Hi, we need an idler roller for the small conveyors and guide stations our customers build for glass, coated sheet, boards and film. The bare metal rollers they use now scratch the goods, rattle and let sheets slip. This one has to grip, run quietly and leave no scratches or marks. Thin film has to turn it by itself, so half a newton at the rim should keep it moving. Run-out at the face should stay under 0.15 mm, and the goods are flat, so the face has to support them evenly across its width.

It goes into frames that already exist. Each has a fixed 10 mm g6 axle with its centre 20 mm below the pass line. Two loose-fitting stops on the axle, 12.5 mm outside diameter, face each other 110.3 mm apart. They only keep the roller in place and don't clamp it. Goods press down with up to 500 N spread over the width, push sideways with up to 100 N, and run at up to 1.5 m/s in either direction. Expect two shifts a day for three years with no servicing, in dusty indoor air at 5 to 50 °C. Nobody hoses it down. Keep it under 500 g, because fitters hold a row of them in place by hand.

We'd sell about 3,000 a year of this size, in batches, and customers will want other lengths in smaller numbers. It's a mid-priced product: it should outlast the cheap ones, but it isn't a precision spindle. We have the usual machine shop with milling, grinding, turning and sawing, some sheet metal and welding, and a finishing area. We can also mould and cast plastics and rubber, and we buy castings, forgings and catalogue parts from regular suppliers.

# The design

**What the frame fixes**

The axle centre sits 20 mm below the pass line, so the roller is 40 mm in diameter. The stops are 110.3 mm apart. I make the roller 110 mm long, toleranced 0/-0.2, which leaves 0.3 mm of end play at the nominal size. The axle stands still, so the bearings must sit inside the roller, and the stops may touch only the parts that stand still with the axle.

At 1.5 m/s the roller turns at 1.5 / (π × 0.040) = 11.9 turns a second, or 716 rpm. Three years of two shifts is about 750 days × 16 h = 12,000 h, so it must survive some 515 million turns. The 500 N divides into 250 N at each end. The 100 N side push acts at the rim, 20 mm from the axis, and tips the roller. With bearing centres about 102 mm apart, that adds 100 × 20 / 102 = 20 N at one end. The worst bearing therefore sees 270 N radially and 100 N axially.

**What it turns on**

Plain plastic bushes are the cheap answer. On a 10 mm axle the rubbing speed is 0.375 m/s. With a friction coefficient of 0.2 they would turn 500 × 0.2 × 0.375 = 37.5 W into heat inside a closed roller, so I drop them.

A thin-section ball bearing of 10 × 19 × 5 mm carries about 1.7 kN dynamic. At 250 N that gives (1700 / 250)³, about 310 million turns, which is short of the duty even before the side push. The 6000 size, 10 × 26 × 8 mm, carries 4.55 kN. Its equivalent load is about 0.56 × 270 + 1.76 × 100 = 327 N, and (4550 / 327)³ is some 2,700 million turns. It is also a common, cheap size.

I choose metal shields (ZZ) over rubbing rubber seals. The place is dusty but not wet, and a rubbing seal takes torque that thin film has to supply. The shields clear the inner ring by 0.2 mm. The grease stays in for life.

**The core: how much steel to carry**

The bearings need a rigid body around them. A solid 32 mm steel bar, bored 12 mm for the axle to pass and recessed for the bearings, would weigh about 544 g. With cover and bearings the roller comes to 0.64 kg, which is too heavy. Aluminium would be light, but it grows more than a steel ring. From 20 to 50 °C the difference is about 11 × 10⁻⁶ × 26 × 30 = 0.009 mm, more than half the press fit I intend. So the core is mild steel S235 tube.

A thin tube with separate bearing housings adds two pieces and two more fits. A thicker tube lets me cut the seats straight into the wall. I take cold-drawn seamless tube, 32 × 4.5 mm, which has a 23 mm bore. The seat leaves 3.0 mm of wall around the bearing and a shoulder 1.5 mm high behind it. A 3 mm wall would leave a 26 mm bore and no shoulder. A 5 mm wall adds 26 g between the shoulders and gains nothing I need. The 23 mm bore also stays outside the 22.6 mm shield recess in the bearing's face, so the shoulder bears on the outer ring alone.

Strength doesn't set the wall. If the whole 500 N stood at mid-length, bending would be 500 × 102 / 4 = 12,750 N mm on a section modulus of 2,360 mm³, or about 5 MPa, where S235 yields at 235 MPa.

Each seat is 8 mm deep, so the bearings finish flush with the ends. That leaves 94 mm between shoulders. The load rotates relative to the outer ring, and a loose ring would creep round in its seat. I therefore bore the seats to 25.985 mm, within 26 N7, for a nominal interference of 0.015 mm. The bearings are the C3 clearance grade, because the squeeze takes up some of their internal play. The seat's inner corner has a 0.2 mm radius, under the bearing's 0.3 mm, so the ring reaches the shoulder. A 30° lead-in, 0.5 mm long, starts the ring straight.

Side push goes from the core's shoulder through one bearing to its inner ring and the stop. It pushes that bearing against its shoulder and never pulls it out of its seat, so I need no circlip. The 12.5 mm stops land on the 15 mm inner rings and clear everything that turns. Nothing clamps the inner rings, so I also leave out a spacer tube between them.

**The face that touches the goods**

Black rubber grips well but can mark glass and coated sheet. Hard plastic doesn't mark, but it grips poorly and rattles. Polyurethane of 90 Shore A grips, damps and wears well. A much softer grade would grip better but flatten more and warm up more at speed.

On a 32 mm core the cover is 4 mm thick. A 35 mm core with the same bore would leave only 2.5 mm of cover and bring the roller to about 0.53 kg. A 30 mm core would leave 2 mm of steel around a pressed bearing, which I find thin. The face is straight, without a crown, so flat goods rest across its width. The outer edges have 0.5 mm chamfers, because a sharp elastomer corner is where a tear starts.

The cover could be keyed into grooves, but the bond doesn't need them. If the roller jams and the goods skid at a friction coefficient of 0.8, the drag is 400 N. Taken over a strip 8 mm wide and 110 mm long, that is 0.45 MPa, against several MPa for a good primed bond.

**Making 3,000 a year among other lengths**

Injection moulding around the core would need a costly steel tool for each length. About 12 rollers a working day suits plain casting moulds, so the cover is hot-cast around the core.

The core is sawn from tube, then faced and bored from each end on a lathe. Its outside and through bore stay as supplied. Held on the drawn outside in both settings, the two seats should line up within about 0.05 mm. Hot black oxide gives the ends, seats and bore light protection against rust and adds only about a micron, so the fit survives. The outside is then blasted back to bare steel and primed, because the bond must not rest on oxide or oil.

The casting is left oversize, about 41.5 mm, with extra length on top where bubbles gather. I turn it to 40 mm on a mandrel located in the two bearing seats. The face then runs true to the surfaces it will turn on, whatever the tube's own error.

**Order of assembly**

The core is machined, blackened, blasted and primed. The cover is cast, cured and turned, and the seats are cleaned and gauged. The bearings go in last, away from oven heat and chips. Each is pressed to its shoulder by the outer ring only, one from each end. A spin on a test axle checks run-out and drag.

**Check against the brief**

- Pass line and stops: met at the nominal sizes. Diameter 40 mm, length 110 mm, end play 0.3 mm. The width over the fitted inner rings is to be gauged, because rings standing 0.15 mm proud at each end would use up the play.
- Axle fit: to be tested with a gauge. The 10 mm bores suit a g6 axle, but the smallest bore can be 0.003 mm under the largest axle and then needs a light push.
- 500 N down and 100 N sideways: met for the core and bearings; how far the cover flattens is to be tested. The load bends the core to about 5 MPa of the 235 MPa at yield, and each bearing has a static rating of 1.96 kN against 270 N and takes about 0.5 kN along the axis against 100 N.
- Three years at 1.5 m/s: met for bearing fatigue, 2,700 million turns against 515 million, provided the press fit leaves the bearing some play. Grease life and cover wear are to be tested.
- Half a newton at the rim: to be tested. That is 10 N mm for both bearings. The grease's drag at 5 °C has to be worked out first, as it may call for a lighter grease.
- Run-out under 0.15 mm: to be tested on each batch.
- Under 500 g: met. Core 321 g, cover about 57 g and bearings 38 g make about 0.42 kg.
- 5 to 50 °C: the materials suit it, as cast polyurethane usually serves to about 80 °C. The cover's own warming at full load and speed is to be tested.
- Dust: the shields suit it, but fine dust can pass a 0.2 mm gap, so its effect is to be tested.
- Grip, noise and marking: to be tested on customers' glass and film.
- Even support across the width: met as drawn, with a straight face 109 mm long between chamfers and a core that sags about 0.001 mm under 500 N. The turned face's taper is to be gauged.
- Mid price: not costed. Prices for tube, bearings and casting are needed before release. Whether it outlasts the cheap rollers depends on the wear test.
- 3,000 a year and other lengths: sawn tube and plain moulds suit both. At about 3.6 g per mm, a roller longer than some 130 mm passes 500 g and would need a lighter core if that limit holds there too.

The weak spots come from my own choices and stay open. Without a spacer tube, nobody may tighten a nut against the inner rings. An M10 nut at 10 N m pulls about 5 kN, and these bearings take about 0.5 kN along the axis. At the limits of N7, the largest seat and smallest ring leave 0.002 mm of clearance, and that ring could creep. The tightest pair has 0.028 mm of interference and may use up the bearing's play. N7 is therefore too wide: the seat needs a closer tolerance, worked out from the ring's limits and the least C3 play. Gauging the seats and the spin test have to catch both loose rings and lost play.

design.py (build123d, millimetres) builds the pieces and their assembly, and ends with product, the parts list, where each made piece names the folder of its shop programs. Its other words: bodies: what moves as one, the first standing still; joins: how the copies of a body hold; joints: a tree, each at 0 in the pose drawn; order: each copy with the way it comes from, and how far; show: about six seconds of the product at work; stands: false if it is held, hung or bolted down; mounted: what a wall, door or bench holds; part_of: the larger machine; in_place: wound, tied or threaded where it sits; carries: the load of its use; yearly: how many are made in a year; spec: the ratings, loads, sizes and flows of such a product.

FILE: design.py
"""Idler roller: polyurethane cast on a blackened steel core, on two 6000ZZ bearings."""
from math import radians, tan

from build123d import *


# Cover, polyurethane 90 Shore A
ROLLER_D = 40
LENGTH = 110
COVER_CHAMFER = 0.5

# Bearing 6000ZZ, ISO 15; its bore takes the user's 10 g6 axle
AXLE_D = 10
BEARING_D = 26
BEARING_W = 8
BEARING_CORNER = 0.3
INNER_RING_D = 15
RING_GAP = 0.2  # radial, from the inner ring to all that turns
RECESS_D = 22.6
RECESS_DEPTH = 1.2

# Bearing shield
SHIELD_T = 0.2
SHIELD_H = 1
SHIELD_FACE_D = 20
SHIELD_CHANNEL_D = 21
SHIELD_CROWN_R = 0.8
SHIELD_BEND_R = 0.15
RIM_W = 0.5
RIM_H = 0.85
NOTCHES = 11
NOTCH_W = 0.25
NOTCH_START = 5  # degrees from the top

# Core, cold-drawn seamless tube to EN 10305-1
CORE_D = 32
CORE_WALL = 4.5
CORE_BORE = CORE_D - 2 * CORE_WALL
SEAT_FIT = 0.015  # interference: less lets the ring creep, more takes up the bearing's C3 play
SEAT_D = BEARING_D - SEAT_FIT  # housing seat for a 6000 bearing, within ISO 286 26 N7
SEAT_CORNER = 0.2
LEAD_IN = 0.5
LEAD_IN_ANGLE = 30
MOUTH_D = SEAT_D + 2 * LEAD_IN * tan(radians(LEAD_IN_ANGLE))

# Places
AXIS_Z = ROLLER_D / 2
BEARING_AT = (LENGTH - BEARING_W) / 2  # flush with each end
SHIELD_AT = BEARING_W / 2 - RECESS_DEPTH


def make_core():
    """Steel tube with a bearing seat in each end; its plain outside is blasted and primed for the cover."""
    end, shoulder = LENGTH / 2, LENGTH / 2 - BEARING_W
    with BuildPart() as core:
        Cylinder(CORE_D / 2, LENGTH)
        Hole(CORE_BORE / 2)
        with BuildSketch(Plane.XZ) as seats:
            with BuildLine():
                Polyline((0, shoulder), (SEAT_D / 2, shoulder), (SEAT_D / 2, end - LEAD_IN),
                         (MOUTH_D / 2, end), (0, end), close=True)
            make_face()
            fillet(seats.vertices().group_by(Axis.Y)[0].sort_by(Axis.X)[-1], SEAT_CORNER)
            mirror(about=Plane.XZ)  # the far seat
        revolve(axis=Axis.Z, mode=Mode.SUBTRACT)
    return core.part


def make_cover():
    """Tread, cast round the core and finished flush with its ends."""
    with BuildPart() as cover:
        Cylinder(ROLLER_D / 2, LENGTH)
        chamfer(cover.edges().filter_by(GeomType.CIRCLE), COVER_CHAMFER)
        Hole(CORE_D / 2)
    return cover.part


def make_bearing_outer_ring():
    # The room of the balls and cage is drawn solid with the ring
    with BuildPart() as ring:
        Cylinder(BEARING_D / 2, BEARING_W)
        fillet(ring.edges().filter_by(GeomType.CIRCLE), BEARING_CORNER)
        with Locations(*ring.faces().filter_by(Plane.XY)):
            CounterBoreHole(INNER_RING_D / 2 + RING_GAP, RECESS_D / 2, RECESS_DEPTH)
    return ring.part


def make_bearing_inner_ring():
    with BuildPart() as ring:
        Cylinder(INNER_RING_D / 2, BEARING_W)
        Hole(AXLE_D / 2)
        fillet(ring.edges().filter_by(GeomType.CIRCLE).sort_by(SortBy.RADIUS)[:2], BEARING_CORNER)
    return ring.part


def make_bearing_shield():
    """Pressed shield: a lip at the inner ring, a flat face, a channel and a curled, notched rim."""
    # The rim is crimped into a groove of the outer ring; here it lies in a plain recess
    half = SHIELD_T / 2
    lip, rim = INNER_RING_D / 2 + RING_GAP + half, RECESS_D / 2 - half
    face, curl = SHIELD_H - half, RIM_H - half
    with BuildPart() as shield:
        with BuildSketch(Plane.XZ):
            with BuildLine() as sheet:
                Polyline((lip, 2 * SHIELD_T), (lip, face), (SHIELD_FACE_D / 2, face), (SHIELD_CHANNEL_D / 2, half),
                         (rim, half), (rim, curl), (RECESS_D / 2 - RIM_W + half, curl))
                corners = sheet.wire().vertices()[1:-1]
                fillet(corners[1], SHIELD_CROWN_R)
                fillet([corners[0], *corners[2:]], SHIELD_BEND_R)
                offset(amount=half)
            make_face()
        revolve(axis=Axis.Z)
        with BuildSketch(Plane.XY.offset(SHIELD_T)):
            with PolarLocations(RECESS_D / 2, NOTCHES, 180 + NOTCH_START):
                Rectangle(2 * RIM_W + SHIELD_T, NOTCH_W)
        extrude(amount=RIM_H, mode=Mode.SUBTRACT)
    return shield.part


if __name__ == "__main__":
    outer_ring, inner_ring, shield = make_bearing_outer_ring(), make_bearing_inner_ring(), make_bearing_shield()
    axis = Location((0, 0, AXIS_Z), (0, 90, 0))
    bearings = [axis * Pos(0, 0, side * BEARING_AT) for side in (-1, 1)]
    shields = [bearing * Rot(flip, 0, 0) * Pos(0, 0, SHIELD_AT) for bearing in bearings for flip in (180, 0)]
    assembly = Compound(children=[
        axis * make_core(),  # Core-1
        axis * make_cover(),  # Cover-1
        *[place * outer_ring for place in bearings],  # Bearing outer ring
        *[place * inner_ring for place in bearings],  # Bearing inner ring
        *[place * shield for place in shields],  # Bearing shield
    ])

BEARING = "shielded deep groove ball bearing 6000ZZ C3, 10 x 26 x 8, 4.55 kN"
INNER_RINGS = ["Bearing inner ring-1", "Bearing inner ring-2"]
NEAR_BEARING = ["Bearing outer ring-1", "Bearing shield-1", "Bearing shield-2"]
FAR_BEARING = ["Bearing outer ring-2", "Bearing shield-3", "Bearing shield-4"]

product = {
    "name": "Polyurethane idler roller 40 x 110, bore 10",
    "yearly": 3000,
    "part_of": "conveyor",
    "stands": False,
    "mounted": INNER_RINGS,  # on the user's axle, between collars; neither is sold with the roller
    "pieces": {
        "Core": {"folder": "core", "material": "mild steel S235", "finish": "blackened steel"},
        "Cover": {"folder": "cover", "material": "cast polyurethane", "finish": "#8aba74 plastic"},
        # A bearing weighs 19 g; its balls, cage and grease count with the outer ring
        "Bearing outer ring": {"bought": BEARING, "material": "bearing steel 100Cr6", "finish": "steel", "grams": 13},
        "Bearing inner ring": {"bought": BEARING, "material": "bearing steel 100Cr6", "finish": "steel", "grams": 5},
        "Bearing shield": {"bought": BEARING, "material": "steel DC01", "finish": "#d8d5b8 plated steel", "grams": 0.5},
    },
    # Only the user's axle makes the two inner rings one body; without it each turns by itself
    "bodies": {"inner rings": INNER_RINGS, "roller": ["Core-1", "Cover-1", *NEAR_BEARING, *FAR_BEARING]},
    "joins": [
        ["Cover-1", "Core-1", "overmould"],  # bonded by the core's coat of primer
        ["Bearing outer ring-1", "Core-1", "press"],
        ["Bearing outer ring-2", "Core-1", "press"],
    ],
    "joints": [{"name": "spin", "type": "hinge", "on": "inner rings", "moves": "roller",
                "at": [0, 0, AXIS_Z], "axis": [1, 0, 0]}],
    "order": [
        {"put": ["Core-1"]},
        {"put": ["Cover-1"], "in_place": "poured"},
        {"put": [*NEAR_BEARING, INNER_RINGS[0]], "from": [-1, 0, 0], "travel": 2 * BEARING_W},
        {"put": [*FAR_BEARING, INNER_RINGS[1]], "from": [1, 0, 0], "travel": 2 * BEARING_W},
    ],
    "show": [{"move": {"spin": 720}, "seconds": 4, "steady": True}, {"move": {"spin": 360}, "seconds": 2}],
    "carries": [{"on": ["Cover-1"], "newtons": 500}],
    "spec": {
        "size": [LENGTH, ROLLER_D, ROLLER_D],
        "grams": 425,
        # Of each bearing only the bore mates with the outside
        "mates": [["Bearing inner ring-1", "bearing 6000"], ["Bearing inner ring-2", "bearing 6000"]],
        "loads": [{"on": "Cover-1", "newtons": 100, "way": [1, 0, 0]}],
    },
}
